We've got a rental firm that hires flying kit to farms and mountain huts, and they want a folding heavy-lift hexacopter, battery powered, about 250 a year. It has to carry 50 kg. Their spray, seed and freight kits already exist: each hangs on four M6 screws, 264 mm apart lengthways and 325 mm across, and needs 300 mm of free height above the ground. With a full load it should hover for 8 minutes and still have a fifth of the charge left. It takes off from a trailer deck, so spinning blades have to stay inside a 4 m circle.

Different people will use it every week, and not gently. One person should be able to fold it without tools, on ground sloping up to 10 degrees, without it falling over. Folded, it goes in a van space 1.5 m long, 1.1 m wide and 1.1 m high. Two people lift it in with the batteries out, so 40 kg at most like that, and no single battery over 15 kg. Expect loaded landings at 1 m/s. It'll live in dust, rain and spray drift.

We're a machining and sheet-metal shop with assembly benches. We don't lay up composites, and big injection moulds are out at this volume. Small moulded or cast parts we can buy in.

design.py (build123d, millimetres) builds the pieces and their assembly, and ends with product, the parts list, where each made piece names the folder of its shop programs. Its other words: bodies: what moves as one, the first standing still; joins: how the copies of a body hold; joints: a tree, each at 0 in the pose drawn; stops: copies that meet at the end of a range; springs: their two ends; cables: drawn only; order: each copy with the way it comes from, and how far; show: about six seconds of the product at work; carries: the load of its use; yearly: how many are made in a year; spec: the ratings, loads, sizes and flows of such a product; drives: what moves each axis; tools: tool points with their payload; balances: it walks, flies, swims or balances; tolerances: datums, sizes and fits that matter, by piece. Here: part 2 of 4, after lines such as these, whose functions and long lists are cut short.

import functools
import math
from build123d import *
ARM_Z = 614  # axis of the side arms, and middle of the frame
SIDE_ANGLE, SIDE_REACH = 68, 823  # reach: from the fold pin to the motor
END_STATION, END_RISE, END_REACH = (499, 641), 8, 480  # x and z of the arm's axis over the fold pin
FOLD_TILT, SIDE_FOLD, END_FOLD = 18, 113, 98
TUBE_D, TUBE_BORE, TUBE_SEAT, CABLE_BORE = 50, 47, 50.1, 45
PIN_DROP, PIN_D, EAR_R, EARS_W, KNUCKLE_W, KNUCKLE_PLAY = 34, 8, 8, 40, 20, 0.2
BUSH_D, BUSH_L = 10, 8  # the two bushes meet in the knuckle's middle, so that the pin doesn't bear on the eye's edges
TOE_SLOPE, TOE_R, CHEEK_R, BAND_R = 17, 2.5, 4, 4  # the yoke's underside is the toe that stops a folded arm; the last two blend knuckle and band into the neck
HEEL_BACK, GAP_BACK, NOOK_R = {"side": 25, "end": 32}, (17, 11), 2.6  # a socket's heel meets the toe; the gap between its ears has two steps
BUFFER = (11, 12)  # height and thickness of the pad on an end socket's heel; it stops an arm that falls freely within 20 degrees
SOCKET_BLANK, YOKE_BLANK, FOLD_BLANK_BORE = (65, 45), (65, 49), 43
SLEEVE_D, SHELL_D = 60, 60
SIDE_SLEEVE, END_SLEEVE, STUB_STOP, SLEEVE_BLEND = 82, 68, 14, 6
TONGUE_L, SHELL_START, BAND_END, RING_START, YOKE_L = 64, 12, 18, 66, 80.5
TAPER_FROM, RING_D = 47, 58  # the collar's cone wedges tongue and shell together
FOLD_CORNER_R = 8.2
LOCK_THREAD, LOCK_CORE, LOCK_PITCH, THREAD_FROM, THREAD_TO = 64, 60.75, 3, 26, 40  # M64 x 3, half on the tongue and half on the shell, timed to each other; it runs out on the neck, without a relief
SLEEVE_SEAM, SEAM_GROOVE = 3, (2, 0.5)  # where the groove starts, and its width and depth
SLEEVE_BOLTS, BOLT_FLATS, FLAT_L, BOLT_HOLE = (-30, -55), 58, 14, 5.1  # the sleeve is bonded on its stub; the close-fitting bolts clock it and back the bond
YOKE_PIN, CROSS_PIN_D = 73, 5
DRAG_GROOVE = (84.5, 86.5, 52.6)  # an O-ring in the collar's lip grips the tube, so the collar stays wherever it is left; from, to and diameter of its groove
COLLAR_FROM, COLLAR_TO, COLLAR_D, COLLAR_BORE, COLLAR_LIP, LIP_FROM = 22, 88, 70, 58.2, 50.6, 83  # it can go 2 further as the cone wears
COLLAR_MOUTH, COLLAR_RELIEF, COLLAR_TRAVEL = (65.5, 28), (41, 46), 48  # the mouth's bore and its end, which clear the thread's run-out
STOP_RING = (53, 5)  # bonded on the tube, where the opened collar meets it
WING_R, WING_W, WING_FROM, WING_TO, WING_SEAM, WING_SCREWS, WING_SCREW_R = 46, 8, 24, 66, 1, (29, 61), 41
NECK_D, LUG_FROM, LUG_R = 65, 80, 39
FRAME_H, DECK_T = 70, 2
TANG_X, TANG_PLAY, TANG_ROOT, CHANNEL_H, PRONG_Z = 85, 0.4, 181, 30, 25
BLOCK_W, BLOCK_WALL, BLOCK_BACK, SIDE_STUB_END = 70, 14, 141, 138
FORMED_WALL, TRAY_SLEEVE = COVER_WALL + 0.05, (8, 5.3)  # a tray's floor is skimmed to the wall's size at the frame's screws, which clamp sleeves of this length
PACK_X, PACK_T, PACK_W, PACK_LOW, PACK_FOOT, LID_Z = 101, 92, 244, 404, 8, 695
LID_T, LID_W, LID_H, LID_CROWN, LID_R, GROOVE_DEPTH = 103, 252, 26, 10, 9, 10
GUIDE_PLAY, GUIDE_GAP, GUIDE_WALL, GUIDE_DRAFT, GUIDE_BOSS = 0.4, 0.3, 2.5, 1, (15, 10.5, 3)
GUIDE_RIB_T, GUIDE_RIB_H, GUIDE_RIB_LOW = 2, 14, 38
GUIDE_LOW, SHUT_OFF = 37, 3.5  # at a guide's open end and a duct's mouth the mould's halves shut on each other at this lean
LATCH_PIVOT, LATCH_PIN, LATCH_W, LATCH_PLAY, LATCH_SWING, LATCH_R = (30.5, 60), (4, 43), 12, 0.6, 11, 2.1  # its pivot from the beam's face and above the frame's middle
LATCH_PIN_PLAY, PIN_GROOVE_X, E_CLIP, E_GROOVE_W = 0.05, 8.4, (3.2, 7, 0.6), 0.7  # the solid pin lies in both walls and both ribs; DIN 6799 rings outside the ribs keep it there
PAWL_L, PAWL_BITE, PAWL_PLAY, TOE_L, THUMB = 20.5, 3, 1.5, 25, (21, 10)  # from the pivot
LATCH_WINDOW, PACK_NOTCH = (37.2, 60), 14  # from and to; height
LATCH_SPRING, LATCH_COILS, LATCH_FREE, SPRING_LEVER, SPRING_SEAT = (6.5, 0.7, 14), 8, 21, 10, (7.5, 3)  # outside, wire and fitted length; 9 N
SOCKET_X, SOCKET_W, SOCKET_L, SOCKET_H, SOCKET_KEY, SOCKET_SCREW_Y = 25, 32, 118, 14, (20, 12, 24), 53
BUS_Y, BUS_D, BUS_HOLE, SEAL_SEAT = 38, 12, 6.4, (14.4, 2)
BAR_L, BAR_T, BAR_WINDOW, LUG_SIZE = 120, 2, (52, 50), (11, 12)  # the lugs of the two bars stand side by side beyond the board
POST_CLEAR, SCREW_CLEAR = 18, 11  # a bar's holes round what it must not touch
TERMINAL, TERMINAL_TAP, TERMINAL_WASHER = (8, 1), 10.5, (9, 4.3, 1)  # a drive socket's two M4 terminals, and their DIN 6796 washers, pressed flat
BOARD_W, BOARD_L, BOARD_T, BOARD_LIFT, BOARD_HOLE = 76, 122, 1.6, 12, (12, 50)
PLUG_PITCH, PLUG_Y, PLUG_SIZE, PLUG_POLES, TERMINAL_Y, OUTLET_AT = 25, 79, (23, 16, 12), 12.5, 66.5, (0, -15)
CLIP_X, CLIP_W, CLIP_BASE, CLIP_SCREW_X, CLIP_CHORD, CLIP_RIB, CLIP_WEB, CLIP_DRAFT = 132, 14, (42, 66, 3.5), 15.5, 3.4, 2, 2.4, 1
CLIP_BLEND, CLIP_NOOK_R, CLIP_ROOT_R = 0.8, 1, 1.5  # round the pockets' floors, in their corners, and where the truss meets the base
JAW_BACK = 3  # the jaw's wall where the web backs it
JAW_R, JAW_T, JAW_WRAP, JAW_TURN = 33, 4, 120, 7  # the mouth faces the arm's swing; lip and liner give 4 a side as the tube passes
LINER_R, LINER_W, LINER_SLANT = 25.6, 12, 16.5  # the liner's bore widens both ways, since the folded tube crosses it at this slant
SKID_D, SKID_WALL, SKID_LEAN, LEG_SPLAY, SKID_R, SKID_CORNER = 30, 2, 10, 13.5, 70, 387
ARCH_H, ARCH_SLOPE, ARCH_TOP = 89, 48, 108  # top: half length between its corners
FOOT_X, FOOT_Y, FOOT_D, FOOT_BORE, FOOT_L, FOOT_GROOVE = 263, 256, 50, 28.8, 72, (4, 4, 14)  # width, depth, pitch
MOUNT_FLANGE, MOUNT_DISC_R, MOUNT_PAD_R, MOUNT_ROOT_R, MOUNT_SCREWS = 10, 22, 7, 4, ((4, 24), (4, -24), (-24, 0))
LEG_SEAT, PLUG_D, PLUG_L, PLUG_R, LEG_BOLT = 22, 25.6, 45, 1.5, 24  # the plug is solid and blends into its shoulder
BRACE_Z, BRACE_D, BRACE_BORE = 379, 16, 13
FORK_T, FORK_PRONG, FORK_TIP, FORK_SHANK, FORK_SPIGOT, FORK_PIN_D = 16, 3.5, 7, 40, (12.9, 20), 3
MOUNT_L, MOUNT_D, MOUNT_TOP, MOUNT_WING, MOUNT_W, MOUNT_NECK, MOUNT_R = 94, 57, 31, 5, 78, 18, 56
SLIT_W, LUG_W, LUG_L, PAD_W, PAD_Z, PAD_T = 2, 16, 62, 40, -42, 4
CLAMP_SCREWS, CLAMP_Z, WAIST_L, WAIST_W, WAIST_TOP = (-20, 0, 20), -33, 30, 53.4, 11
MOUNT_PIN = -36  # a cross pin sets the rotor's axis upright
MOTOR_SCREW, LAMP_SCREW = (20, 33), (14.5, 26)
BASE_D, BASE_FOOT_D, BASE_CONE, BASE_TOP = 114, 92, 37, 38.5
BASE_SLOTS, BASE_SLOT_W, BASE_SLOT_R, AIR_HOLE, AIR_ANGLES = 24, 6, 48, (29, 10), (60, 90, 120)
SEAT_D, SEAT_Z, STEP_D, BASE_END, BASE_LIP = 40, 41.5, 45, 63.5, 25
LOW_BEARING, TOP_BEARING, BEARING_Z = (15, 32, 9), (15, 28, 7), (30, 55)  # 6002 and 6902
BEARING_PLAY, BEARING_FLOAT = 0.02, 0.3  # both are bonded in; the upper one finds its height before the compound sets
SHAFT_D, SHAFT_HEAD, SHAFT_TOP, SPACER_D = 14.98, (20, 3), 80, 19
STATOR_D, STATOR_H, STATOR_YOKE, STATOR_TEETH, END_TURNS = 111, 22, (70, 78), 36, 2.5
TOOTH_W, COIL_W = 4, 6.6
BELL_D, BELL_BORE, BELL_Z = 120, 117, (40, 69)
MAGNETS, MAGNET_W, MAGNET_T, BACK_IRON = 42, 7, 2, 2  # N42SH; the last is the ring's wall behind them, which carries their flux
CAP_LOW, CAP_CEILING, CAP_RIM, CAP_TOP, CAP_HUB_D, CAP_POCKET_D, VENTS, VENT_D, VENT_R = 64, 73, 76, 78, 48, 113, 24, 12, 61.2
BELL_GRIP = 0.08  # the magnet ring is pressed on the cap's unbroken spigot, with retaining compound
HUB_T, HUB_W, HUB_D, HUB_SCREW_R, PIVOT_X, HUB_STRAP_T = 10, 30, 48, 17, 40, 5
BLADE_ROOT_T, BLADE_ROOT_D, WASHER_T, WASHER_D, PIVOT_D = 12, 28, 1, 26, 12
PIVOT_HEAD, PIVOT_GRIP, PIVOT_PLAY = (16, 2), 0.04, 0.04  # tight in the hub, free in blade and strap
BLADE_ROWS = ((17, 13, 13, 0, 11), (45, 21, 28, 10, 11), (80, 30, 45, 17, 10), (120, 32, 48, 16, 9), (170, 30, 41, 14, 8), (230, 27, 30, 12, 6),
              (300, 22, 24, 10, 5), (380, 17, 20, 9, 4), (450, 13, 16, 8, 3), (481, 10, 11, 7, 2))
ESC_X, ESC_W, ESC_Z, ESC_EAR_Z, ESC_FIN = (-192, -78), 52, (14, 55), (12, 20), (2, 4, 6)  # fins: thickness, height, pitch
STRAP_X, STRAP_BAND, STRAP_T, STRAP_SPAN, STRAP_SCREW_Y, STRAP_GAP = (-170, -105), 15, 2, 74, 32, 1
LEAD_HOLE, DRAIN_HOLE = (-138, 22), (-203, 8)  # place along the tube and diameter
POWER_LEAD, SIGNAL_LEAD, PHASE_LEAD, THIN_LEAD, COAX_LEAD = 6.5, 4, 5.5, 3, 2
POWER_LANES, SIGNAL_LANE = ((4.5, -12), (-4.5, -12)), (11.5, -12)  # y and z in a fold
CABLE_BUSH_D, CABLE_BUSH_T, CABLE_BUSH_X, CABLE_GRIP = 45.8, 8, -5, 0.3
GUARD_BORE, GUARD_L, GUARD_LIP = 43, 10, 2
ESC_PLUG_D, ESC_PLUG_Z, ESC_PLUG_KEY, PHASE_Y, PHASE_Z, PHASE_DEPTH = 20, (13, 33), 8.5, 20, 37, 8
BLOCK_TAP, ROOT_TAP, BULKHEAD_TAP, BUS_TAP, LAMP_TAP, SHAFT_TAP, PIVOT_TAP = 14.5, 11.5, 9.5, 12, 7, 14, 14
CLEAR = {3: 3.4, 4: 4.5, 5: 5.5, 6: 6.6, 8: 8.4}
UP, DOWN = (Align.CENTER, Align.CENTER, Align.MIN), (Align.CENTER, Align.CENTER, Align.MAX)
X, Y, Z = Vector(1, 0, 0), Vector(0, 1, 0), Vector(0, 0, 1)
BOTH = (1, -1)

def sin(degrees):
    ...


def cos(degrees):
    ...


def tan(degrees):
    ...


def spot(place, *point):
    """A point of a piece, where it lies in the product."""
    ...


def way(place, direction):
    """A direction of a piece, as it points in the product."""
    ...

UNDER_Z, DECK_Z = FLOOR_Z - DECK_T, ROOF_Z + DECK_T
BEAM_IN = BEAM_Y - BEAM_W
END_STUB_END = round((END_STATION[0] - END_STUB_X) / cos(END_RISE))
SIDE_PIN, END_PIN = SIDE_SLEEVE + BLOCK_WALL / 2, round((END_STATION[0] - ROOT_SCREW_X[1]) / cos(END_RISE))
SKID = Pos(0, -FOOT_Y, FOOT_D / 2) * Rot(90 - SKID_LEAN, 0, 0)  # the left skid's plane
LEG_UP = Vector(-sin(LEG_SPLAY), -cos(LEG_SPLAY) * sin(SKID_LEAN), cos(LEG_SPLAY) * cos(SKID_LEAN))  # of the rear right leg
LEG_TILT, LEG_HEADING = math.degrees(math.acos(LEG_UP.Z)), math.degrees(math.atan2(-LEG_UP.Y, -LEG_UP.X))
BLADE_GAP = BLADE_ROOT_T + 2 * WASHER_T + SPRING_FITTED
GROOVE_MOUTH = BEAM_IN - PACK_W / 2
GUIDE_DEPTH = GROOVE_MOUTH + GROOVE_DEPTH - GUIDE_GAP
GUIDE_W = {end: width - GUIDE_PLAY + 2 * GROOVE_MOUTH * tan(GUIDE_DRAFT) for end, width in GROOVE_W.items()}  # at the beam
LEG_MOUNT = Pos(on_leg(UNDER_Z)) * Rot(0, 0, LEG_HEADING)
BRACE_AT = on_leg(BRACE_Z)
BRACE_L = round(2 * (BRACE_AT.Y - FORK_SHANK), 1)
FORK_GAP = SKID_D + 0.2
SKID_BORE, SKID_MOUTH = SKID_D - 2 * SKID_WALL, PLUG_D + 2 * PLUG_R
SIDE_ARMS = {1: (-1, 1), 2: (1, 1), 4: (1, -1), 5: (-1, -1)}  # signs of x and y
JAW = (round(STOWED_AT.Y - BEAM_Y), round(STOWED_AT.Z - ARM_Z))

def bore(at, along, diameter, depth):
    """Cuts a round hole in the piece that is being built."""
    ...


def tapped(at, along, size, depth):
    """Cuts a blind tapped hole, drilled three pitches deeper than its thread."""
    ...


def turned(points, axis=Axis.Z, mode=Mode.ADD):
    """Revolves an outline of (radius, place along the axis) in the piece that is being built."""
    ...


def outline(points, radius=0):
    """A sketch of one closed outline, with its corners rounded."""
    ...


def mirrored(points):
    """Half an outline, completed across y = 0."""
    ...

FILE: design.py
def make_bus_bar():
    """Joins one pole of both packs to all six drives. Drawn as the plus bar."""
    width, length = LUG_SIZE
    with BuildPart() as bar:
        with BuildSketch() as plan:
            Rectangle(BOARD_W, BAR_L)
            with PolarLocations(0, 2), Locations((-PLUG_POLES / 2, BAR_L / 2)), GridLocations(PLUG_PITCH, 0, 3, 1):
                Rectangle(width, length, align=(Align.CENTER, Align.MIN))
            fillet(plan.vertices(), 0.5)
            RectangleRounded(*BAR_WINDOW, 4, mode=Mode.SUBTRACT)
            with GridLocations(2 * BOARD_HOLE[0], 2 * BOARD_HOLE[1], 2, 2):
                Circle(SCREW_CLEAR / 2, mode=Mode.SUBTRACT)
            with PolarLocations(0, 2):
                for side, hole in ((1, BUS_HOLE), (-1, POST_CLEAR)):
                    with Locations((side * SOCKET_X, BUS_Y)):
                        Circle(hole / 2, mode=Mode.SUBTRACT)
                with Locations((-PLUG_POLES / 2, TERMINAL_Y)), GridLocations(PLUG_PITCH, 0, 3, 1):
                    Circle(CLEAR[4] / 2, mode=Mode.SUBTRACT)
        extrude(amount=BAR_T)
    return bar.part


TERMINAL_SPACER = (TERMINAL[0], CLEAR[4], BAR_T + BOARD_T)


def make_terminal_spacer():
    """Raises a lug of the minus bar to its socket's terminal.."""
    return ring(*TERMINAL_SPACER)


def make_distribution_board():
    """Lies between the bus bars; it carries the capacitors and the avionics' outlet."""
    with BuildPart() as board:
        with BuildSketch():
            RectangleRounded(BOARD_W, BOARD_L, 3)
            with GridLocations(2 * BOARD_HOLE[0], 2 * BOARD_HOLE[1], 2, 2):
                Circle(3.2 / 2, mode=Mode.SUBTRACT)
            with GridLocations(2 * SOCKET_X, 2 * BUS_Y, 2, 2):
                Circle(POST_CLEAR / 2 - 1, mode=Mode.SUBTRACT)
        extrude(amount=BOARD_T)
    return board.part


GUIDE_TOP = LID_Z - ARM_Z + (BEAM_IN - LID_W / 2) * tan(GUIDE_DRAFT)  # the pack's lid rests on it


def guide_block(end, inset):
    """A guide's outside, or with an inset the room in it. It stands on the beam's inner face, z = 0, and its sketch y is up."""
    with BuildPart() as block:
        with BuildSketch():
            with Locations((0, GUIDE_TOP - inset)):
                RectangleRounded(GUIDE_W[end] - 2 * inset, GUIDE_TOP + FRAME_H, 5 - inset, align=(Align.CENTER, Align.MAX))
        extrude(amount=GUIDE_DEPTH - inset, taper=GUIDE_DRAFT)
        fillet(block.edges().group_by(Axis.Z)[-1], 4 - inset)
        split(bisect_by=Plane((0, -GUIDE_LOW, 0), z_dir=(0, 1, -tan(SHUT_OFF))))
    return block.part


GUIDE_FLOOR, LATCH_GAP = GUIDE_DEPTH - GUIDE_WALL, LATCH_W + LATCH_PLAY
SPRING_Y, SPRING_FOOT = LATCH_PIVOT[1] + SPRING_LEVER, GUIDE_FLOOR - LATCH_SPRING[2]


def guide_moulding(end):
    """Runs in the groove at a pack's end and alone locates the pack; two ribs stiffen its top."""
    boss, socket, floor = GUIDE_BOSS
    spread = GUIDE_DEPTH * tan(GUIDE_DRAFT)
    with BuildPart() as guide:
        add(guide_block(end, 0))
        add(guide_block(end, GUIDE_WALL), mode=Mode.SUBTRACT)
        with Locations((0, PRONG_Z, 0), (0, -PRONG_Z, 0)):
            Cone(boss / 2, boss / 2 + spread, GUIDE_DEPTH, align=UP)
        with Locations((0, PRONG_Z, floor), (0, -PRONG_Z, floor)):
            Cone(socket / 2, socket / 2 + spread, GUIDE_DEPTH, align=UP, mode=Mode.SUBTRACT)
        for side in BOTH:
            bore((0, side * PRONG_Z, 0), Z, CLEAR[5], floor)
        with BuildSketch(Plane.XY.offset(GUIDE_FLOOR + 1)):
            with Locations((0, GUIDE_RIB_LOW)), GridLocations(LATCH_GAP + GUIDE_RIB_T, 0, 2, 1):
                Rectangle(GUIDE_RIB_T, GUIDE_TOP - GUIDE_WALL + 0.5 - GUIDE_RIB_LOW, align=(Align.CENTER, Align.MIN))
        extrude(amount=GUIDE_RIB_H, dir=-Z, taper=GUIDE_DRAFT)
        if end == "latch":  # the pawl's window and the spring's peg
            with Locations((0, sum(LATCH_WINDOW) / 2, GUIDE_FLOOR)):
                Box(LATCH_GAP, LATCH_WINDOW[1] - LATCH_WINDOW[0], GUIDE_WALL, align=UP, mode=Mode.SUBTRACT)
            with Locations((0, SPRING_Y, GUIDE_FLOOR)):
                Cone(1.5, 2, 3, align=DOWN)
    return guide.part


def make_pack_guide():
    return guide_moulding("plain")


def make_latch_guide():
    with BuildPart() as guide:
        add(guide_moulding("latch"))
        bore((-GUIDE_W["latch"], *LATCH_PIVOT[::-1]), X, LATCH_PIN[0], 2 * GUIDE_W["latch"])
    return guide.part


LATCH_SEAT = SPRING_FOOT - LATCH_PIVOT[0]


def latch_sketch():
    """The latch from its pivot; x leads into the pack, y is up. Its toe rests on the guide's floor, and pressed, its thumb pad meets the guide's top."""
    hub, tip, floor, face = LATCH_PIN[0], GROOVE_MOUTH + GROOVE_DEPTH + PAWL_BITE - LATCH_PIVOT[0], GUIDE_FLOOR - LATCH_PIVOT[0], LATCH_SEAT + SPRING_SEAT[1]
    roof = GUIDE_TOP - GUIDE_WALL - (LATCH_PIVOT[0] - THUMB[0]) * tan(GUIDE_DRAFT) - LATCH_PIVOT[1]
    pad = tuple(Vector(-THUMB[0], roof).rotate(Axis.Z, LATCH_SWING))[:2]
    nooks = [(floor, -PAWL_L), (face, hub), (-hub - 1, -hub)]
    with BuildSketch() as latch:
        add(outline([(-1, -TOE_L), (floor, -TOE_L), nooks[0], (tip, -PAWL_L), (tip, 1 - PAWL_L), (hub - 1, hub), nooks[1], (face, SPRING_LEVER + 5.5), pad, (pad[0], THUMB[1]), nooks[2]]))
        fillet([latch.vertices().sort_by_distance(nook)[0] for nook in nooks], LATCH_R)
    return latch.sketch


def make_pack_latch():
    """A rocker in the guide. The pack's foot pushes its pawl aside, and a lifting pack only draws it further in."""
    with BuildPart() as latch:
        extrude(latch_sketch(), LATCH_W / 2, both=True)
        bore((0, 0, -LATCH_W), Z, LATCH_PIN[0] + 0.2, 2 * LATCH_W)
        bore((LATCH_SEAT, SPRING_LEVER, 0), X, *SPRING_SEAT)
    return latch.part


def latch_pin_outside():
    radius, end = (LATCH_PIN[0] - LATCH_PIN_PLAY) / 2, LATCH_PIN[1] / 2
    return [(radius - 0.3, -end), (radius, 0.3 - end), (radius, end - 0.3), (radius - 0.3, end)]


def make_latch_pin():
    """The latch turns freely on it.."""
    with BuildPart() as pin:
        turned([(0, -LATCH_PIN[1] / 2), *latch_pin_outside(), (0, LATCH_PIN[1] / 2)])
        for side in BOTH:
            near, far = side * PIN_GROOVE_X, side * (PIN_GROOVE_X + E_GROOVE_W)
            turned([(E_CLIP[0] / 2, near), (LATCH_PIN[0], near), (LATCH_PIN[0], far), (E_CLIP[0] / 2, far)], mode=Mode.SUBTRACT)
    return pin.part


def make_latch_spring():
    outside, wire, fitted = LATCH_SPRING
    return ring(outside, outside - 2 * wire, fitted)


def at_jaw(radius, angle):
    """A point of a clip's sketch, round its jaw; 0 degrees is the back of the jaw."""
    return JAW[0] - radius * cos(angle + JAW_TURN), JAW[1] - radius * sin(angle + JAW_TURN)


def jaw_ring(inner, outer):
    with BuildSketch(mode=Mode.PRIVATE) as ring:
        with BuildLine():
            for radius in (inner, outer):
                ThreePointArc(*(at_jaw(radius, a) for a in (-JAW_WRAP, 0, JAW_WRAP)))
            for a in (-JAW_WRAP, JAW_WRAP):
                Line(at_jaw(inner, a), at_jaw(outer, a))
        make_face()
    return ring.sketch


def clip_sketches():
    """A clip's outline and the pockets of its truss; x leads away from the beam, y is up."""
    foot, outer = CLIP_BASE[1] / 2, JAW_R + JAW_T
    upper, lower = [Vector(0, foot - 2), Vector(at_jaw(outer, -47))], [Vector(0, 2 - foot), Vector(at_jaw(outer, 66))]
    with BuildSketch() as whole:
        add(outline([tuple(p)[:2] for p in (lower[0], lower[1], Vector(JAW), upper[1], upper[0])]))
        with Locations(JAW):
            Circle(JAW_R + 1, mode=Mode.SUBTRACT)
        add(jaw_ring(JAW_R, outer))
    on = lambda chord, share: tuple(chord[0] + (chord[1] - chord[0]) * share)[:2]
    bays = [[on(lower, 0.02), on(lower, 0.3), on(upper, 0.02)], [on(upper, 0.02), on(lower, 0.3), on(upper, 0.42)], [on(lower, 0.3), on(lower, 0.66), on(upper, 0.42)],
            [on(upper, 0.42), on(lower, 0.66), on(upper, 1)], [on(lower, 0.66), on(lower, 1), on(upper, 1)]]
    with BuildSketch() as pockets:
        for bay in bays:
            add(offset(outline(bay), -CLIP_RIB / 2, kind=Kind.INTERSECTION, mode=Mode.PRIVATE))
        add(offset(outline([on(lower, -0.1), on(lower, 1.1), on(upper, 1.1), on(upper, -0.1)]), -CLIP_CHORD, kind=Kind.INTERSECTION, mode=Mode.PRIVATE), mode=Mode.INTERSECT)
        with Locations(JAW):
            Circle(JAW_R + JAW_BACK, mode=Mode.SUBTRACT)
        Rectangle(2 * CLIP_BASE[2] + 0.4, 4 * foot, mode=Mode.SUBTRACT)
    return whole.sketch, [Face(pocket.outer_wire().offset_2d(-CLIP_NOOK_R).offset_2d(CLIP_NOOK_R)) for pocket in pockets.faces()]


def make_arm_clip():
    """Holds a folded side arm. It is moulded along z; its base lies on x = 0."""
    whole, pockets = clip_sketches()
    width, height, thick = CLIP_BASE
    with BuildPart() as clip:
        extrude(whole, CLIP_W / 2, dir=Z, taper=CLIP_DRAFT)
        with BuildSketch():
            Rectangle(2 * thick, height)
        extrude(amount=width / 2, taper=CLIP_DRAFT)
        fillet(clip.edges().filter_by(Axis.Y).sort_by_distance((thick, 0, CLIP_W / 2))[0], CLIP_ROOT_R)
        for pocket in pockets:
            extrude(Pos(0, 0, CLIP_W / 2 + CLIP_ROOT_R) * pocket, (CLIP_W - CLIP_WEB) / 2 + CLIP_ROOT_R, dir=-Z, taper=CLIP_DRAFT, mode=Mode.SUBTRACT)
        fillet(clip.edges().filter_by_position(Axis.Z, CLIP_WEB / 2 - 0.01, CLIP_WEB / 2 + 0.01), CLIP_BLEND)
        split(bisect_by=Plane.YZ)
        for y in (PRONG_Z, -PRONG_Z):
            bore((0, y, CLIP_SCREW_X), X, CLEAR[5], thick)
        mirror(about=Plane.XY)
    return clip.part


def make_clip_liner():
    mouth = Vector(at_jaw(1, -JAW_WRAP)) - Vector(JAW)
    edge = LINER_R + LINER_W / 2 * tan(LINER_SLANT)
    with BuildPart() as liner:
        with BuildSketch(Plane(JAW, x_dir=mouth, z_dir=mouth.cross(Z))):
            add(outline([(JAW_R, LINER_W / 2), (edge, LINER_W / 2), (LINER_R, 0), (edge, -LINER_W / 2), (JAW_R, -LINER_W / 2)]))
        revolve(axis=Axis(JAW, Z), revolution_arc=2 * JAW_WRAP)
    return liner.part


# ---------------------------------------------------------------- landing gear

def skid_corners():
    """The corners of half a skid's centre line in its own plane, from the leg's top to the arch."""
    height = (UNDER_Z - FOOT_D / 2) / cos(SKID_LEAN) - LEG_SEAT * cos(LEG_SPLAY)
    return [(SKID_CORNER - height * tan(LEG_SPLAY), height), (SKID_CORNER, 0), (ARCH_TOP + ARCH_H / tan(ARCH_SLOPE), 0), (ARCH_TOP, ARCH_H)]


def skid_holes():
    """Middle and direction of the four cross holes, in the skid's own coordinates."""
    own = SKID.inverse()
    found = [(spot(m, leg_point(LEG_SEAT + LEG_BOLT)), way(m, Y)) for m in LEG_MOUNTS] + [(f.position, way(f, Y)) for f in FORKS]
    return [(spot(own, at), way(own, along)) for at, along in found if at.Y < 0]


def skid_mouths():
    """Middle of both ends of the tube and the way into them, in the skid's own coordinates."""
    top, corner = skid_corners()[:2]
    return [(Vector(side * top[0], top[1]), Vector(side * (corner[0] - top[0]), corner[1] - top[1]).normalized()) for side in BOTH]

def make_skid():
    half = skid_corners()
    with BuildPart() as skid:
        with BuildLine() as path:
            FilletPolyline(*half, *((-x, y) for x, y in reversed(half)), radius=SKID_R)
        with BuildSketch(Plane(half[0], z_dir=Vector(half[1]) - Vector(half[0]))):
            Circle(SKID_D / 2)
            Circle(SKID_BORE / 2, mode=Mode.SUBTRACT)
        sweep(path=path.wire())
        for at, along in skid_holes():
            bore(at - along * SKID_D, along, CLEAR[5], 2 * SKID_D)
        with Locations(*(Plane(at, z_dir=along) for at, along in skid_mouths())):  # countersunk, clear of the plug's blend
            Cone(SKID_MOUTH / 2, SKID_BORE / 2, (SKID_MOUTH - SKID_BORE) / 2, align=UP, mode=Mode.SUBTRACT)
    return skid.part


LEG_DOWN = Vector(sin(LEG_TILT), 0, -cos(LEG_TILT))  # in the leg mount


def leg_point(depth):
    return LEG_DOWN * depth


def leg_mount_casting():
    boss = leg_point(MOUNT_FLANGE / cos(LEG_TILT))
    with BuildPart() as casting:
        with BuildSketch():
            with Locations(*MOUNT_SCREWS):
                Circle(MOUNT_PAD_R)
            with Locations((boss.X, 0)):
                Circle(MOUNT_DISC_R)
            add(outline(mirrored([(MOUNT_SCREWS[2][0] - 4.5, 5), (MOUNT_SCREWS[0][0] - 4.5, MOUNT_SCREWS[0][1] + 5), (MOUNT_SCREWS[0][0] + 5, MOUNT_SCREWS[0][1] + 4.5), (18, 15)])))
        extrude(amount=-MOUNT_FLANGE)
        with Locations(Plane(leg_point(-SKID_D / 2), z_dir=LEG_DOWN)):
            Cylinder(SKID_D / 2, SKID_D / 2 + LEG_SEAT, align=UP)
        with Locations(Plane(leg_point(LEG_SEAT), z_dir=LEG_DOWN)):
            Cylinder(PLUG_D / 2, PLUG_L, align=UP)
        *_, shoulder, end = casting.faces().filter_by(Plane((0, 0, 0), z_dir=LEG_DOWN)).sort_by(Axis((0, 0, 0), LEG_DOWN))
        fillet(shoulder.inner_wires()[0].edges(), PLUG_R)
        chamfer(end.edges(), 1)
        fillet(casting.faces().filter_by(Plane.XY).sort_by(Axis.Z)[0].inner_wires()[0].edges(), MOUNT_ROOT_R)
        split(bisect_by=Plane.XY, keep=Keep.BOTTOM)
    return casting.part


def make_leg_mount():
    """A flange under the deck with a plug for the leg, which leans toward +x."""
    with BuildPart() as mount:
        add(leg_mount_casting())
        bore(leg_point(LEG_SEAT + LEG_BOLT) - Y * SKID_D, Y, CLEAR[5], 2 * SKID_D)
        for x, y in MOUNT_SCREWS:
            bore((x, y, 0), -Z, CLEAR[5], MOUNT_FLANGE)
    return mount.part


def fork_sketch():
    """The leg passes through the origin; the brace lies toward -x."""
    half, slant = FORK_GAP / 2 + FORK_PRONG, 2
    with BuildSketch() as fork:
        with Locations((-slant, 0)):
            Circle(half)
        with Locations((-slant, 0)):
            Rectangle(FORK_TIP + slant, 2 * half, align=(Align.MIN, Align.CENTER))
        with Locations((-FORK_SHANK - FORK_SPIGOT[1], 0)):
            Rectangle(FORK_SHANK + FORK_SPIGOT[1] - slant, FORK_T, align=(Align.MIN, Align.CENTER))
        fillet(fork.vertices().filter_by(lambda v: abs(abs(v.Y) - FORK_T / 2) < 0.01 and v.X > -FORK_SHANK), 6)
        with Locations((FORK_GAP - slant, 0)):
            SlotCenterToCenter(2 * FORK_GAP, FORK_GAP, mode=Mode.SUBTRACT)
        with Locations((FORK_TIP, 0)):
            Rectangle(FORK_GAP, 2 * FORK_GAP, align=(Align.MIN, Align.CENTER), mode=Mode.SUBTRACT)
        chamfer(fork.vertices().group_by(Axis.X)[-1], 0.8)
    return fork.sketch


FORK_PIN_X = -FORK_SHANK - FORK_SPIGOT[1] / 2


def make_brace_fork():
    with BuildPart() as fork:
        extrude(fork_sketch(), FORK_T / 2, both=True)
        split(bisect_by=Plane.YZ.offset(-FORK_SHANK))
        turned([(0, -FORK_SHANK), (FORK_SPIGOT[0] / 2, -FORK_SHANK), (FORK_SPIGOT[0] / 2, -FORK_SHANK - FORK_SPIGOT[1]), (0, -FORK_SHANK - FORK_SPIGOT[1])], Axis.X)
        bore((0, -FORK_GAP, 0), Y, CLEAR[5], 2 * FORK_GAP)
        bore((FORK_PIN_X, -FORK_T, 0), Y, FORK_PIN_D, 2 * FORK_T)
    return fork.part


def make_brace():
    with BuildPart() as brace:
        with BuildSketch(Plane.YZ):
            Circle(BRACE_D / 2)
            Circle(BRACE_BORE / 2, mode=Mode.SUBTRACT)
        extrude(amount=BRACE_L / 2, both=True)
        for side in BOTH:
            bore((side * (BRACE_L - FORK_SPIGOT[1]) / 2, -BRACE_D, 0), Y, FORK_PIN_D, 2 * BRACE_D)
    return brace.part


def make_foot():
    """A ribbed rubber sleeve along x, stretched over the skid."""
    width, depth, pitch = FOOT_GROOVE
    with BuildPart() as foot:
        with BuildSketch(Plane.XZ) as section:
            with Locations((0, FOOT_BORE / 2)):
                Rectangle(FOOT_L, (FOOT_D - FOOT_BORE) / 2, align=(Align.CENTER, Align.MIN))
            with Locations((-pitch, FOOT_D / 2), (0, FOOT_D / 2), (pitch, FOOT_D / 2)):
                Rectangle(width, 2 * depth, mode=Mode.SUBTRACT)
            fillet(section.vertices().filter_by(lambda v: v.Y > SKID_D / 2 + 1), 1.5)
        revolve(axis=Axis.X)
    return foot.part


CORNERS = {2: Location(), 4: Rot(180, 0, 0), 1: Rot(0, 180, 0), 5: Rot(0, 0, 180)}  # by arm
SIGNS = [SIDE_ARMS[k] for k in SIDE_ARMS]
LEG_MOUNTS = [Pos(sx * LEG_MOUNT.position.X, sy * LEG_MOUNT.position.Y, UNDER_Z) * Rot(0, 0, sy * (90 - sx * (90 - LEG_HEADING))) for sx, sy in SIGNS]
FORKS = [Plane((sx * BRACE_AT.X, sy * BRACE_AT.Y, BRACE_Z), x_dir=Y * sy, z_dir=(sx * LEG_UP.X, 0, LEG_UP.Z)).location for sx, sy in SIGNS]


# ---------------------------------------------------------------- fold joints

def fold_profile(diameter, drop):
    with BuildSketch(Plane.YZ) as profile:
        Circle(diameter / 2)
        Rectangle(EARS_W, drop, align=(Align.CENTER, Align.MAX))
        Circle(FOLD_BLANK_BORE / 2, mode=Mode.SUBTRACT)
    return profile.sketch


def on_toe(fold, along, out):
    """A point seen along the pin, with the arm folded so far: along the toe's face and out from it, both measured from the pin."""
    turn = fold + TOE_SLOPE
    return along * cos(turn) - out * sin(turn), -along * sin(turn) - out * cos(turn) - PIN_DROP


SLEEVE_L, FOLDED, HEEL_OUT = {"side": SIDE_SLEEVE, "end": END_SLEEVE}, {"side": SIDE_FOLD, "end": END_FOLD}, {"side": EAR_R, "end": EAR_R + BUFFER[1]}


def socket_side(kind):
    """What stays of a socket, seen along the pin. A side arm's toe lies on the heel itself, an end arm's on the heel's buffer."""
    (top, drop), sleeve, fold, out = SOCKET_BLANK, SLEEVE_L[kind], FOLDED[kind], HEEL_OUT[kind]
    turn = fold + TOE_SLOPE
    foot = on_toe(fold, (drop - PIN_DROP - out * cos(turn)) / sin(turn), out)
    along = EAR_R + NOOK_R if kind == "end" else math.sqrt((EAR_R + NOOK_R) ** 2 - (EAR_R - NOOK_R) ** 2)
    nook = on_toe(fold, along, out - NOOK_R)
    roof = [on_toe(fold, EAR_R, out - NOOK_R), on_toe(fold, EAR_R, 0)] if kind == "end" else []
    with BuildSketch(Plane.XZ) as side:
        add(outline([(-sleeve, top), (-sleeve, -drop), foot, on_toe(fold, along, out), nook, *roof, (0, -PIN_DROP), (0, 0), (TONGUE_L, 0), (TONGUE_L, top)]))
        with Locations(nook):
            Circle(NOOK_R, mode=Mode.SUBTRACT)
        with Locations((0, -PIN_DROP)):
            Circle(EAR_R)
        fillet([side.vertices().sort_by_distance(corner)[0] for corner in ((0, 0), (0, EAR_R - PIN_DROP), (TONGUE_L, 0))], FOLD_CORNER_R)
    return side.sketch


def lock_turned():
    """What the collar grips on tongue and shell alike: the thread, its lead-in and the cone."""
    rise = (LOCK_THREAD - SHELL_D) / 2
    return [(LOCK_THREAD / 2, THREAD_TO - rise), (SHELL_D / 2, THREAD_TO), (SHELL_D / 2, TAPER_FROM), (RING_D / 2, TONGUE_L)]


def socket_turned(kind):
    """The turned outside of a socket, from the sleeve's end to the tongue's tip."""
    sleeve, back, clear = SLEEVE_L[kind], HEEL_BACK[kind], SOCKET_BLANK[1] + EARS_W / 4
    return [(SLEEVE_D / 2 - 0.5, -sleeve), (SLEEVE_D / 2, 0.5 - sleeve), (SLEEVE_D / 2, -back - SLEEVE_BLEND), (LOCK_THREAD / 2, -back), (clear, -back),
            (clear, EAR_R + 0.5), (LOCK_THREAD / 2, EAR_R + 0.5), *lock_turned()]


def socket_seam(kind):
    """The groove round the sleeve: radii of its rim and floor, start and end."""
    (width, depth), start = SEAM_GROOVE, SLEEVE_SEAM - SLEEVE_L[kind]
    return SLEEVE_D / 2, SLEEVE_D / 2 - depth, start, start + width


def groove(radius, floor, start, end):
    """Cuts a groove round the x axis in the piece that is being built, outside or in a bore."""
    clear = radius + math.copysign(1, radius - floor)
    turned([(floor, start), (clear, start), (clear, end), (floor, end)], Axis.X, Mode.SUBTRACT)


def socket_bored(kind):
    sleeve = SLEEVE_L[kind]
    return [(TUBE_SEAT / 2, TONGUE_L), (TUBE_SEAT / 2, 0), (CABLE_BORE / 2 + 0.8, 0), (CABLE_BORE / 2, -0.8), (CABLE_BORE / 2, -STUB_STOP), (TUBE_SEAT / 2, -STUB_STOP), (TUBE_SEAT / 2, 0.5 - sleeve), (TUBE_SEAT / 2 + 0.5, -sleeve)]


GAP_FLOORS = (-SLEEVE_D / 2 - 0.5, EAR_R + 0.5 - PIN_DROP)


def gap_sketch(back, floor):
    """A floor of the gap between the ears, which clears the knuckle."""
    with BuildSketch(Plane.XY.offset(floor)) as gap:
        with Locations((-back, 0)):
            RectangleRounded(back + 3 * EAR_R, KNUCKLE_W + KNUCKLE_PLAY, 3.2, align=(Align.MIN, Align.CENTER))
    return gap.sketch


def fold_socket(kind):
    """The fixed half: a sleeve on the stub, two ears with a heel behind them, and a threaded half-round tongue that lies on the arm's tube."""
    with BuildPart() as socket:
        extrude(fold_profile(*SOCKET_BLANK), SIDE_SLEEVE + 1, both=True)
        turned(socket_turned(kind) + socket_bored(kind), Axis.X, Mode.INTERSECT)
        groove(*socket_seam(kind))
        extrude(socket_side(kind), SLEEVE_D, both=True, mode=Mode.INTERSECT)
        for back, floor in zip(GAP_BACK, GAP_FLOORS):
            extrude(gap_sketch(back, floor), PIN_DROP, dir=-Z, mode=Mode.SUBTRACT)
        bore((0, -EARS_W, -PIN_DROP), Y, PIN_D, 2 * EARS_W)
        for x in SLEEVE_BOLTS:
            bore((x, -SLEEVE_D, 0), Y, BOLT_HOLE, 2 * SLEEVE_D)
            for side in BOTH:
                bore((x, side * BOLT_FLATS / 2, 0), Y * side, FLAT_L, SOCKET_BLANK[0] - BOLT_FLATS)
    return socket.part


def make_side_socket():
    return fold_socket("side")


def make_end_socket():
    return fold_socket("end")


def make_fold_buffer():
    """A pad of hard polyurethane rubber, 90 Shore A, across an end socket's heel."""
    with BuildPart() as buffer:
        with BuildSketch():
            RectangleRounded(EARS_W, BUFFER[0], 1)
        extrude(amount=BUFFER[1])
    return buffer.part


def yoke_side():
    """What stays of a yoke, seen along the pin; behind the toe's tip the rib is turned away."""
    high, low = YOKE_BLANK[0], -PIN_DROP - EAR_R
    tip = on_toe(0, (BAND_END - 0.5 + EAR_R * sin(TOE_SLOPE)) / cos(TOE_SLOPE), EAR_R)
    with BuildSketch(Plane.XZ) as side:
        add(outline([on_toe(0, 0, EAR_R), tip, (tip[0] + low - tip[1], low), (YOKE_L, low), (YOKE_L, high), (RING_START, high), (RING_START, 0), (SHELL_START, 0), (SHELL_START, EAR_R - PIN_DROP), (0, EAR_R - PIN_DROP)]))
        fillet([side.vertices().sort_by_distance(corner)[0] for corner in ((RING_START, 0), (SHELL_START, EAR_R - PIN_DROP))], FOLD_CORNER_R)
        fillet(side.vertices().sort_by_distance(tip)[0], TOE_R)
        with Locations((0, -PIN_DROP)):
            Circle(EAR_R)
    return side.sketch


def yoke_turned():
    """From the knuckle's end over band, neck, thread and cone to the ring's end."""
    clear = YOKE_BLANK[1] + EARS_W / 4
    return [(clear, -EAR_R - 0.5), (clear, BAND_END), (LOCK_THREAD / 2, BAND_END), *lock_turned(), (RING_D / 2, YOKE_L - 0.5), (RING_D / 2 - 0.5, YOKE_L)]


def yoke_bored():
    return [(TUBE_SEAT / 2 + 0.5, YOKE_L), (TUBE_SEAT / 2, YOKE_L - 0.5), (TUBE_SEAT / 2, -EAR_R - 0.5)]


def make_fold_yoke():
    """The moving half: a ring and a half shell on the arm's tube, with the knuckle."""
    with BuildPart() as yoke:
        extrude(fold_profile(*YOKE_BLANK), YOKE_L + 1, both=True)
        with BuildSketch() as section:
            add(outline([(x, radius) for radius, x in yoke_turned() + yoke_bored()]))
            fillet(section.vertices().sort_by_distance((BAND_END, LOCK_THREAD / 2))[0], BAND_R)
        revolve(axis=Axis.X, mode=Mode.INTERSECT)
        extrude(yoke_side(), SHELL_D, both=True, mode=Mode.INTERSECT)
        with BuildSketch():  # the knuckle's cheeks
            with Locations((SHELL_START, 0)), GridLocations(0, KNUCKLE_W + EARS_W, 1, 2):
                RectangleRounded(EARS_W, EARS_W, CHEEK_R, align=(Align.MAX, Align.CENTER))
        extrude(amount=-2 * PIN_DROP, mode=Mode.SUBTRACT)
        bore((0, -EARS_W, -PIN_DROP), Y, BUSH_D, 2 * EARS_W)
        bore((YOKE_PIN, -SHELL_D, 0), Y, CROSS_PIN_D, 2 * SHELL_D)
    return yoke.part


def collar_profile():
    with BuildSketch(Plane.YZ) as profile:
        Circle(COLLAR_D / 2)
        RectangleRounded(WING_W, 2 * WING_R, 2)
        with GridLocations(0, 2 * WING_R, 1, 2):  # the seam along each wing
            Circle(WING_SEAM, mode=Mode.SUBTRACT)
        Circle(COLLAR_LIP / 2 - 1, mode=Mode.SUBTRACT)
    return profile.sketch


def collar_turned():
    body, clear = COLLAR_D / 2 - 0.3, WING_R + 1
    return [(body - 0.5, COLLAR_FROM), (body, COLLAR_FROM + 0.5), (body, WING_FROM), (clear, WING_FROM), (clear, WING_TO), (NECK_D / 2, WING_TO), (NECK_D / 2, LUG_FROM),
            (LUG_R, LUG_FROM), (LUG_R, COLLAR_TO - 2), (LUG_R - 2, COLLAR_TO)]


def collar_bored():
    (start, end), (mouth, mouth_end) = COLLAR_RELIEF, COLLAR_MOUTH
    cone = lambda radius: (radius, TAPER_FROM + (TONGUE_L - TAPER_FROM) * (SHELL_D - 2 * radius) / (SHELL_D - RING_D))
    return [(COLLAR_LIP / 2, COLLAR_TO), (COLLAR_LIP / 2, LIP_FROM), (COLLAR_BORE / 2, LIP_FROM), cone(COLLAR_BORE / 2), cone(SHELL_D / 2), (LOCK_CORE / 2, end), (LOCK_THREAD / 2 + 0.2, end), (LOCK_THREAD / 2 + 0.2, start),
            (LOCK_THREAD / 2, start), (LOCK_THREAD / 2, mouth_end), (mouth / 2, mouth_end - (mouth - LOCK_THREAD) / 2), (mouth / 2, COLLAR_FROM)]


WING_HOLES = [(x, side * WING_SCREW_R) for side in BOTH for x in WING_SCREWS]


def make_lock_collar():
    """Screws onto tongue and shell and draws its cone over both, which locks the fold without play; the thread takes the arm's bending past the pin. Under its wings' seams and screws it is one piece, to bear the cone's hoop load"""
    with BuildPart() as collar:
        extrude(collar_profile(), COLLAR_TO + 1)
        turned(collar_turned() + collar_bored(), Axis.X, Mode.INTERSECT)
        groove(COLLAR_LIP / 2, DRAG_GROOVE[2] / 2, *DRAG_GROOVE[:2])
        for x, z in WING_HOLES:
            bore((x, -WING_W / 2, z), Y, 3, WING_W)
    return collar.part


def make_stop_ring():
    return ring(STOP_RING[0], TUBE_SEAT, STOP_RING[1], 0.3)


def carbon_tube(start, end, cross_holes, wall_holes=()):
    """Bought carbon tube along x, cut and drilled to order: cross holes (x, roll, diameter), and holes in one wall (x, direction, diameter)."""
    with BuildPart() as tube:
        with BuildSketch(Plane.YZ.offset(start)):
            Circle(TUBE_D / 2)
            Circle(TUBE_BORE / 2, mode=Mode.SUBTRACT)
        extrude(amount=end - start)
        for x, roll, diameter in cross_holes:
            along = Vector(0, cos(roll), sin(roll))
            bore(X * x - along * TUBE_D, along, diameter, 2 * TUBE_D)
        for x, along, diameter in wall_holes:
            bore((x, 0, 0), along, diameter, TUBE_D)
    return tube.part


def make_cable_bush():
    """Grips the leads in a socket's mouth and keeps them off its edge, so that folding doesn't pull on the board's plugs. They go in through its slit.."""
    with BuildPart() as bush:
        with BuildSketch():
            Circle(CABLE_BUSH_D / 2)
            with Locations(*POWER_LANES):
                Circle((POWER_LEAD - CABLE_GRIP) / 2, mode=Mode.SUBTRACT)
            with Locations(SIGNAL_LANE):
                Circle((SIGNAL_LEAD - CABLE_GRIP) / 2, mode=Mode.SUBTRACT)
            with Locations(POWER_LANES[1]):
                Rectangle(CABLE_BUSH_D, 2, align=(Align.MIN, Align.CENTER), mode=Mode.SUBTRACT)
        extrude(amount=CABLE_BUSH_T / 2, both=True)
    return bush.part


def make_edge_guard():
    """Lines an arm tube's mouth, where the leads slide in and out as it folds."""
    seat, lip = TUBE_BORE / 2 - 0.05, TUBE_D / 2 - 0.2
    with BuildPart() as guard:
        turned([(GUARD_BORE / 2, -GUARD_LIP), (lip, -GUARD_LIP), (lip, 0), (seat, 0), (seat, GUARD_L - 0.5), (seat - 0.5, GUARD_L), (GUARD_BORE / 2, GUARD_L)])
        fillet(guard.edges().filter_by(GeomType.CIRCLE).group_by(Axis.Z)[0].sort_by(SortBy.RADIUS)[0], GUARD_LIP + 0.5)
    return guard.part


STUB_HOLES = [(x, 0, BOLT_HOLE) for x in SLEEVE_BOLTS]


def make_side_stub():
    return carbon_tube(-SIDE_STUB_END, -STUB_STOP, STUB_HOLES + [(-SIDE_PIN, side * FOLD_TILT, CROSS_PIN_D) for side in BOTH])


def make_end_stub():
    return carbon_tube(-END_STUB_END, -STUB_STOP, STUB_HOLES + [(-END_PIN, 0, CROSS_PIN_D)])


def arm_tube(reach, rolls):
    holes = [*((YOKE_PIN, roll, CROSS_PIN_D) for roll in rolls), (reach + DRAIN_HOLE[0], 0, DRAIN_HOLE[1]), (reach + MOUNT_PIN, 0, CROSS_PIN_D)]
    return carbon_tube(SHELL_START, reach + MOUNT_L / 2, holes, [(reach + LEAD_HOLE[0], Z, LEAD_HOLE[1])])


def make_side_tube():
    return arm_tube(SIDE_REACH, (90 - FOLD_TILT, 90 + FOLD_TILT))


def make_end_tube():
    return arm_tube(END_REACH, (0,))


# ---------------------------------------------------------------- rotor drive

def mount_profile():
    wing = MOUNT_TOP - MOUNT_WING
    with BuildSketch(Plane.YZ) as profile:
        Circle(MOUNT_D / 2)
        add(outline([(-MOUNT_D / 2 + 2.5, 10), (MOUNT_D / 2 - 2.5, 10), (MOUNT_NECK + 2, wing), (-MOUNT_NECK - 2, wing)]))
        with Locations((0, wing)):
            Rectangle(MOUNT_W, MOUNT_WING, align=(Align.CENTER, Align.MIN))
        with Locations((0, PAD_Z)):
            Rectangle(LUG_W, -PAD_Z, align=(Align.CENTER, Align.MIN))
            RectangleRounded(PAD_W, PAD_T, 1, align=(Align.CENTER, Align.MIN))
        Circle(TUBE_SEAT / 2 - 0.4, mode=Mode.SUBTRACT)
    return profile.sketch


MOTOR_SCREWS = [(sx * MOTOR_SCREW[0], sy * MOTOR_SCREW[1]) for sx in BOTH for sy in BOTH]
AIR_HOLES = [(AIR_HOLE[0] * cos(a), side * AIR_HOLE[0] * sin(a)) for side in BOTH for a in AIR_ANGLES]  # through the motor's base and the table's wings
LUG_FLOOR = -MOUNT_D / 2 - 0.2


def waist_sketch():
    with BuildSketch(Plane.XY.offset(WAIST_TOP)) as waist:
        with GridLocations(0, WAIST_W + WAIST_L, 1, 2):
            RectangleRounded(WAIST_L, WAIST_L, 6.2)
    return waist.sketch


def make_motor_mount():
    """A slit clamp on the tube's end, with a table for the motor and a pad for a nozzle or lamp below."""
    with BuildPart() as mount:
        extrude(mount_profile(), MOUNT_L / 2, both=True)
        bore((-MOUNT_L, 0, 0), X, TUBE_SEAT, 2 * MOUNT_L)
        Cylinder(MOUNT_R, 4 * MOUNT_TOP, mode=Mode.INTERSECT)
        Box(MOUNT_L, SLIT_W, 1 - PAD_Z, align=DOWN, mode=Mode.SUBTRACT)
        with Locations(*((side * (LUG_L + MOUNT_L) / 2, 0, LUG_FLOOR) for side in BOTH)):
            Box(MOUNT_L, 2 * PAD_W, MOUNT_D, align=DOWN, mode=Mode.SUBTRACT)
        extrude(waist_sketch(), 2 * WAIST_TOP + 4, dir=-Z, mode=Mode.SUBTRACT)
        bore((0, 0, MOUNT_TOP), -Z, LOW_BEARING[1] + 0.1, MOUNT_TOP - BEARING_Z[0])  # the lower bearing centres the motor
        bore((0, 0, MOUNT_TOP), -Z, BASE_LIP + 1, MOUNT_TOP)
        for x, y in MOTOR_SCREWS:
            bore((x, y, MOUNT_TOP), -Z, CLEAR[4], MOUNT_WING)
        for x, y in AIR_HOLES:
            bore((x, y, MOUNT_TOP), -Z, AIR_HOLE[1], MOUNT_WING)
        bore((MOUNT_PIN, -MOUNT_D, 0), Y, CROSS_PIN_D, 2 * MOUNT_D)
        for x in CLAMP_SCREWS:
            bore((x, 0, CLAMP_Z), -Y, CLEAR[4], LUG_W / 2)
            bore((x, 0, CLAMP_Z), Y, 4, LUG_W / 2)
        for side in BOTH:
            tapped((MOUNT_L / 2, side * LAMP_SCREW[0], LAMP_SCREW[1]), -X, 3, LAMP_TAP)
    return mount.part


def base_outside():
    return [(BASE_FOOT_D / 2, MOUNT_TOP), (BASE_D / 2, BASE_CONE), (BASE_D / 2, BASE_TOP), (STEP_D / 2, BASE_TOP), (STEP_D / 2, SEAT_Z), (SEAT_D / 2 - 0.015, SEAT_Z),
            (SEAT_D / 2 - 0.015, BASE_END - 0.5), (SEAT_D / 2 - 0.5, BASE_END)]


def base_inside():
    low, top = BEARING_Z[0] + LOW_BEARING[2], BEARING_Z[1] + TOP_BEARING[2] + BEARING_FLOAT
    large, small = ((bearing[1] + BEARING_PLAY) / 2 for bearing in (LOW_BEARING, TOP_BEARING))
    return [(BASE_LIP / 2, BASE_END), (BASE_LIP / 2, top), (small, top), (small, BEARING_Z[1] - 0.5), (small + 0.3, BEARING_Z[1] - 1.5), (small + 0.3, low),
            (large, low), (large, MOUNT_TOP + 0.4), (large + 0.4, MOUNT_TOP)]


def make_motor_base():
    """Carries stator and bearings; cooling air enters through its slots, and through the holes over the mount's wings."""
    with BuildPart() as base:
        turned(base_outside() + base_inside())
        with BuildSketch(Plane.XY.offset(MOUNT_TOP)):
            with PolarLocations(BASE_SLOT_R + BASE_SLOT_W, BASE_SLOTS):
                SlotCenterToCenter(2 * BASE_SLOT_W, BASE_SLOT_W)
            with Locations(*AIR_HOLES):
                Circle(AIR_HOLE[1] / 2)
        extrude(amount=BASE_TOP - MOUNT_TOP, mode=Mode.SUBTRACT)
        for x, y in MOTOR_SCREWS:
            bore((x, y, MOUNT_TOP), Z, 4, BASE_TOP - MOUNT_TOP)
    return base.part


CAP_BOSS = BEARING_Z[1] + TOP_BEARING[2]
HUB_SCREWS = [(HUB_SCREW_R * cos(a), HUB_SCREW_R * sin(a)) for a in range(45, 360, 90)]


def cap_outside():
    spigot = (BELL_BORE + BELL_GRIP) / 2
    return [(SPACER_D / 2, CAP_BOSS), (SPACER_D / 2, CAP_LOW), (spigot - 0.4, CAP_LOW), (spigot, CAP_LOW + 0.4), (spigot, BELL_Z[1]), (BELL_D / 2, BELL_Z[1]),
            (BELL_D / 2, CAP_RIM - 0.8), (BELL_D / 2 - 0.8, CAP_RIM), (HUB_D / 2 + 1, CAP_TOP)]


def make_rotor_cap():
    """Joins the magnet ring to the shaft; the cooling air leaves through the vents under its rim."""
    with BuildPart() as cap:
        turned([(LOW_BEARING[0] / 2, CAP_BOSS), *cap_outside(), (LOW_BEARING[0] / 2, CAP_TOP)])
        with BuildSketch(Plane.XY.offset(CAP_LOW)):
            Circle(CAP_POCKET_D / 2)
            Circle(CAP_HUB_D / 2, mode=Mode.SUBTRACT)
        extrude(amount=CAP_CEILING - CAP_LOW, mode=Mode.SUBTRACT)
        with BuildSketch(Plane.XY.offset(BELL_Z[1])):
            with PolarLocations(VENT_R, VENTS):
                Circle(VENT_D / 2)
        extrude(amount=CAP_CEILING - BELL_Z[1], mode=Mode.SUBTRACT)
        for x, y in HUB_SCREWS:
            bore((x, y, CAP_TOP), -Z, 4, CAP_TOP - CAP_LOW)
    return cap.part


def shaft_outside():
    head, height = SHAFT_HEAD
    low = BEARING_Z[0]
    return [(head / 2 - 0.3, low - height), (head / 2, low - height + 0.3), (head / 2, low), (SHAFT_D / 2, low), (SHAFT_D / 2, SHAFT_TOP - 0.6), (SHAFT_D / 2 - 0.6, SHAFT_TOP)]


def make_rotor_shaft():
    """. Its head carries the thrust into the lower bearing."""
    with BuildPart() as shaft:
        turned([(0, BEARING_Z[0] - SHAFT_HEAD[1]), *shaft_outside(), (0, SHAFT_TOP)])
        tapped((0, 0, SHAFT_TOP), -Z, 6, SHAFT_TAP)
    return shaft.part


def ring(outside, inside, height, edge=0):
    with BuildPart() as part:
        Cylinder(outside / 2, height, align=UP)
        Cylinder(inside / 2, height, align=UP, mode=Mode.SUBTRACT)
        if edge:
            chamfer(part.edges().filter_by(GeomType.CIRCLE).filter_by(lambda e: e.radius > outside / 2 - 0.01), edge)
    return part.part


SPACER_L = BEARING_Z[1] - BEARING_Z[0] - LOW_BEARING[2]


def make_bearing_spacer():
    return ring(SPACER_D, LOW_BEARING[0] + 0.2, SPACER_L, 0.3)


def make_tray_sleeve():
    return ring(*TRAY_SLEEVE, FORMED_WALL)


PIVOT_TOP = BLADE_GAP + HUB_STRAP_T


def pivot_outside():
    """From its head under the hub to its end; z = 0 is the top of the hub."""
    (head, height), tight, free = PIVOT_HEAD, (PIVOT_D + PIVOT_GRIP) / 2, (PIVOT_D - PIVOT_PLAY) / 2
    return [(head / 2 - 0.3, -HUB_T), (head / 2, 0.3 - HUB_T), (head / 2, height - HUB_T), (tight, height - HUB_T), (tight, -1), (free, 0), (free, PIVOT_TOP - 0.3), (free - 0.3, PIVOT_TOP)]


def make_blade_bush():
    """A headed post through hub, blade and strap, which takes the blade's pull in double shear."""
    with BuildPart() as bush:
        turned([(0, -HUB_T), *pivot_outside(), (0, PIVOT_TOP)])
        tapped((0, 0, PIVOT_TOP), -Z, 8, PIVOT_TAP)
    return bush.part


def hub_sketch():
    with BuildSketch() as hub:
        SlotCenterToCenter(2 * PIVOT_X, HUB_W)
        Circle(HUB_D / 2)
        fillet(hub.vertices().filter_by(lambda v: abs(v.X) < PIVOT_X - 1), 8)
    return hub.sketch


HUB_SINK, HUB_CENTRE_SINK, PIVOT_SINK = (8, 4.4), (12, 3.5), (PIVOT_HEAD[0] + 1, PIVOT_HEAD[1])  # diameters and depths
HUB_SEAT = (LOW_BEARING[0] + 0.1, SHAFT_TOP - CAP_TOP + 1)  # clears the shaft's end by 1, so that the screw always clamps the bearings' inner rings


def make_hub():
    with BuildPart() as hub:
        extrude(hub_sketch(), HUB_T)
        bore((0, 0, 0), Z, *HUB_SEAT)
        with Locations((0, 0, HUB_T)):
            CounterBoreHole(CLEAR[6] / 2, HUB_CENTRE_SINK[0] / 2, HUB_CENTRE_SINK[1])
        with Locations(*((x, y, HUB_T) for x, y in HUB_SCREWS)):
            CounterBoreHole(CLEAR[4] / 2, HUB_SINK[0] / 2, HUB_SINK[1])
        for side in BOTH:
            bore((side * PIVOT_X, 0, 0), Z, PIVOT_D, HUB_T)
            bore((side * PIVOT_X, 0, 0), Z, *PIVOT_SINK)
    return hub.part


def make_hub_strap():
    """Ties the ends of both blades' posts together."""
    with BuildPart() as strap:
        with BuildSketch() as sketch:
            Rectangle(2 * PIVOT_X, HUB_W - 8)
            with GridLocations(2 * PIVOT_X, 0, 2, 1):
                Circle(HUB_W / 2)
            fillet(sketch.vertices().filter_by(lambda v: abs(v.X) < PIVOT_X - 1 and abs(v.Y) > 1), 12)
            with GridLocations(2 * PIVOT_X, 0, 2, 1):
                Circle(PIVOT_D / 2, mode=Mode.SUBTRACT)
            SlotOverall(PIVOT_X, 10, mode=Mode.SUBTRACT)
        extrude(amount=HUB_STRAP_T)
    return strap.part


STRAP_TOP = ESC_EAR_Z[0] - STRAP_GAP
STRAP_SCREWS = [(x, side * STRAP_SCREW_Y) for x in (STRAP_X[0] + STRAP_BAND / 2, STRAP_X[1] - STRAP_BAND / 2) for side in BOTH]
STRAP_WINDOW_TOP = -2


def strap_profile():
    r, t = TUBE_D / 2, STRAP_T
    with BuildSketch(Plane.YZ.offset(STRAP_X[0])) as profile:
        Circle(r + t)
        Rectangle(2 * (r + t), 2 * r, align=(Align.CENTER, Align.MIN))
        with Locations((0, STRAP_TOP)):
            Rectangle(STRAP_SPAN, t + 1, align=(Align.CENTER, Align.MAX))
            Rectangle(STRAP_SPAN, TUBE_D, align=(Align.CENTER, Align.MIN), mode=Mode.SUBTRACT)
        Circle(r, mode=Mode.SUBTRACT)
        Rectangle(TUBE_D, TUBE_D, align=(Align.CENTER, Align.MIN), mode=Mode.SUBTRACT)
    return profile.sketch


def make_controller_strap():
    """Two bands round the tube, which draw the speed controller down on it."""
    with BuildPart() as strap:
        extrude(strap_profile(), STRAP_X[1] - STRAP_X[0])
        with Locations((sum(STRAP_X) / 2, 0, STRAP_WINDOW_TOP)):
            Box(STRAP_X[1] - STRAP_X[0] - 2 * STRAP_BAND, STRAP_SPAN, TUBE_D, align=DOWN, mode=Mode.SUBTRACT)
        for x, y in STRAP_SCREWS:
            bore((x, y, STRAP_TOP), -Z, CLEAR[3], STRAP_T + 1)
    return strap.part

# ---------------------------------------------------------------- bought units

def make_stator():
    """Wound stator of insulated 0.2 laminations, on its spoked hub.."""
    inner, outer = STATOR_YOKE
    with BuildPart() as stator:
        with BuildSketch(Plane.XY.offset(SEAT_Z)):
            Circle(outer / 2)
            Circle(inner / 2, mode=Mode.SUBTRACT)
            with PolarLocations(0, 3):
                Rectangle(inner + 2, 3)
            Circle(STEP_D / 2)
            Circle(SEAT_D / 2, mode=Mode.SUBTRACT)
            with PolarLocations(outer / 2 - 1, STATOR_TEETH):
                Rectangle((STATOR_D - outer) / 2 + 0.9, TOOTH_W, align=(Align.MIN, Align.CENTER))
        extrude(amount=STATOR_H)
        with Locations((0, 0, SEAT_Z + STATOR_H / 2)):
            with PolarLocations(outer / 2 + 1.5, STATOR_TEETH):
                Box((STATOR_D - outer) / 2 - 4, COIL_W, STATOR_H + 2 * END_TURNS, align=(Align.MIN, Align.CENTER, Align.CENTER))
    return stator.part


def make_magnet_ring():
    """Steel ring with its magnets; above them it is bored out for the cap's spigot."""
    seat, step = BELL_D / 2 - BACK_IRON, SEAT_Z + STATOR_H
    with BuildPart() as bell:
        turned([(seat, BELL_Z[0]), (BELL_D / 2, BELL_Z[0]), (BELL_D / 2, BELL_Z[1]), (BELL_BORE / 2 + 0.5, BELL_Z[1]), (BELL_BORE / 2, BELL_Z[1] - 0.5), (BELL_BORE / 2, step), (seat, step)])
        with Locations((0, 0, SEAT_Z)):
            with PolarLocations(seat + 0.1, MAGNETS):
                Box(MAGNET_T + 0.1, MAGNET_W, STATOR_H, align=(Align.MAX, Align.CENTER, Align.MIN))
    return bell.part


def blade(hand):
    """A blade along +x from its pivot; hand 1 leads with +y, so that it turns anticlockwise from above."""
    with BuildPart() as part:
        for x, lead, trail, pitch, thick in BLADE_ROWS:
            camber = min(x / 80, 1) * 0.3 * thick
            shape = [(0, 0), (0.1, 0.62), (0.35, 0.93), (0.68, 1), (0.93, 0.6)]  # share of the chord from the trailing edge, and of the thickness
            side = lambda up: [Vector(hand * (s * (lead + trail) - trail), up * max(t * thick, 0.6) / 2 + camber * (4 * s * (1 - s) - 0.8)).rotate(Axis.Z, hand * pitch) for s, t in shape]
            with BuildSketch(Plane.YZ.offset(x)):
                with BuildLine():
                    Spline(*side(1), Vector(hand * lead, -0.8 * camber).rotate(Axis.Z, hand * pitch), *side(-1)[::-1])
                    Line(side(-1)[0], side(1)[0])
                make_face()
        loft()
        with BuildSketch():
            Circle(BLADE_ROOT_D / 2)
            Rectangle(BLADE_ROWS[0][0] + 3, BLADE_ROOT_D - 0.5, align=(Align.MIN, Align.CENTER))
            Circle(PIVOT_D / 2 + 0.05, mode=Mode.SUBTRACT)
        extrude(amount=BLADE_ROOT_T / 2, both=True)
    return part.part


def make_left_blade():
    return blade(1)


def make_right_blade():
    return blade(-1)


def make_controller_plug():
    """Ends an arm's three leads and the lamp's; it comes out through the tube's hole when the controller is lifted."""
    with BuildPart() as plug:
        with BuildSketch(Plane.XY.offset(ESC_PLUG_Z[0])):
            with Locations((LEAD_HOLE[0], 0)):
                Circle(ESC_PLUG_D / 2)
            with Locations((LEAD_HOLE[0], ESC_PLUG_KEY)):
                Rectangle(ESC_PLUG_D, ESC_PLUG_D, align=(Align.CENTER, Align.MIN), mode=Mode.SUBTRACT)
        extrude(amount=ESC_PLUG_Z[1] - ESC_PLUG_Z[0])
    return plug.part
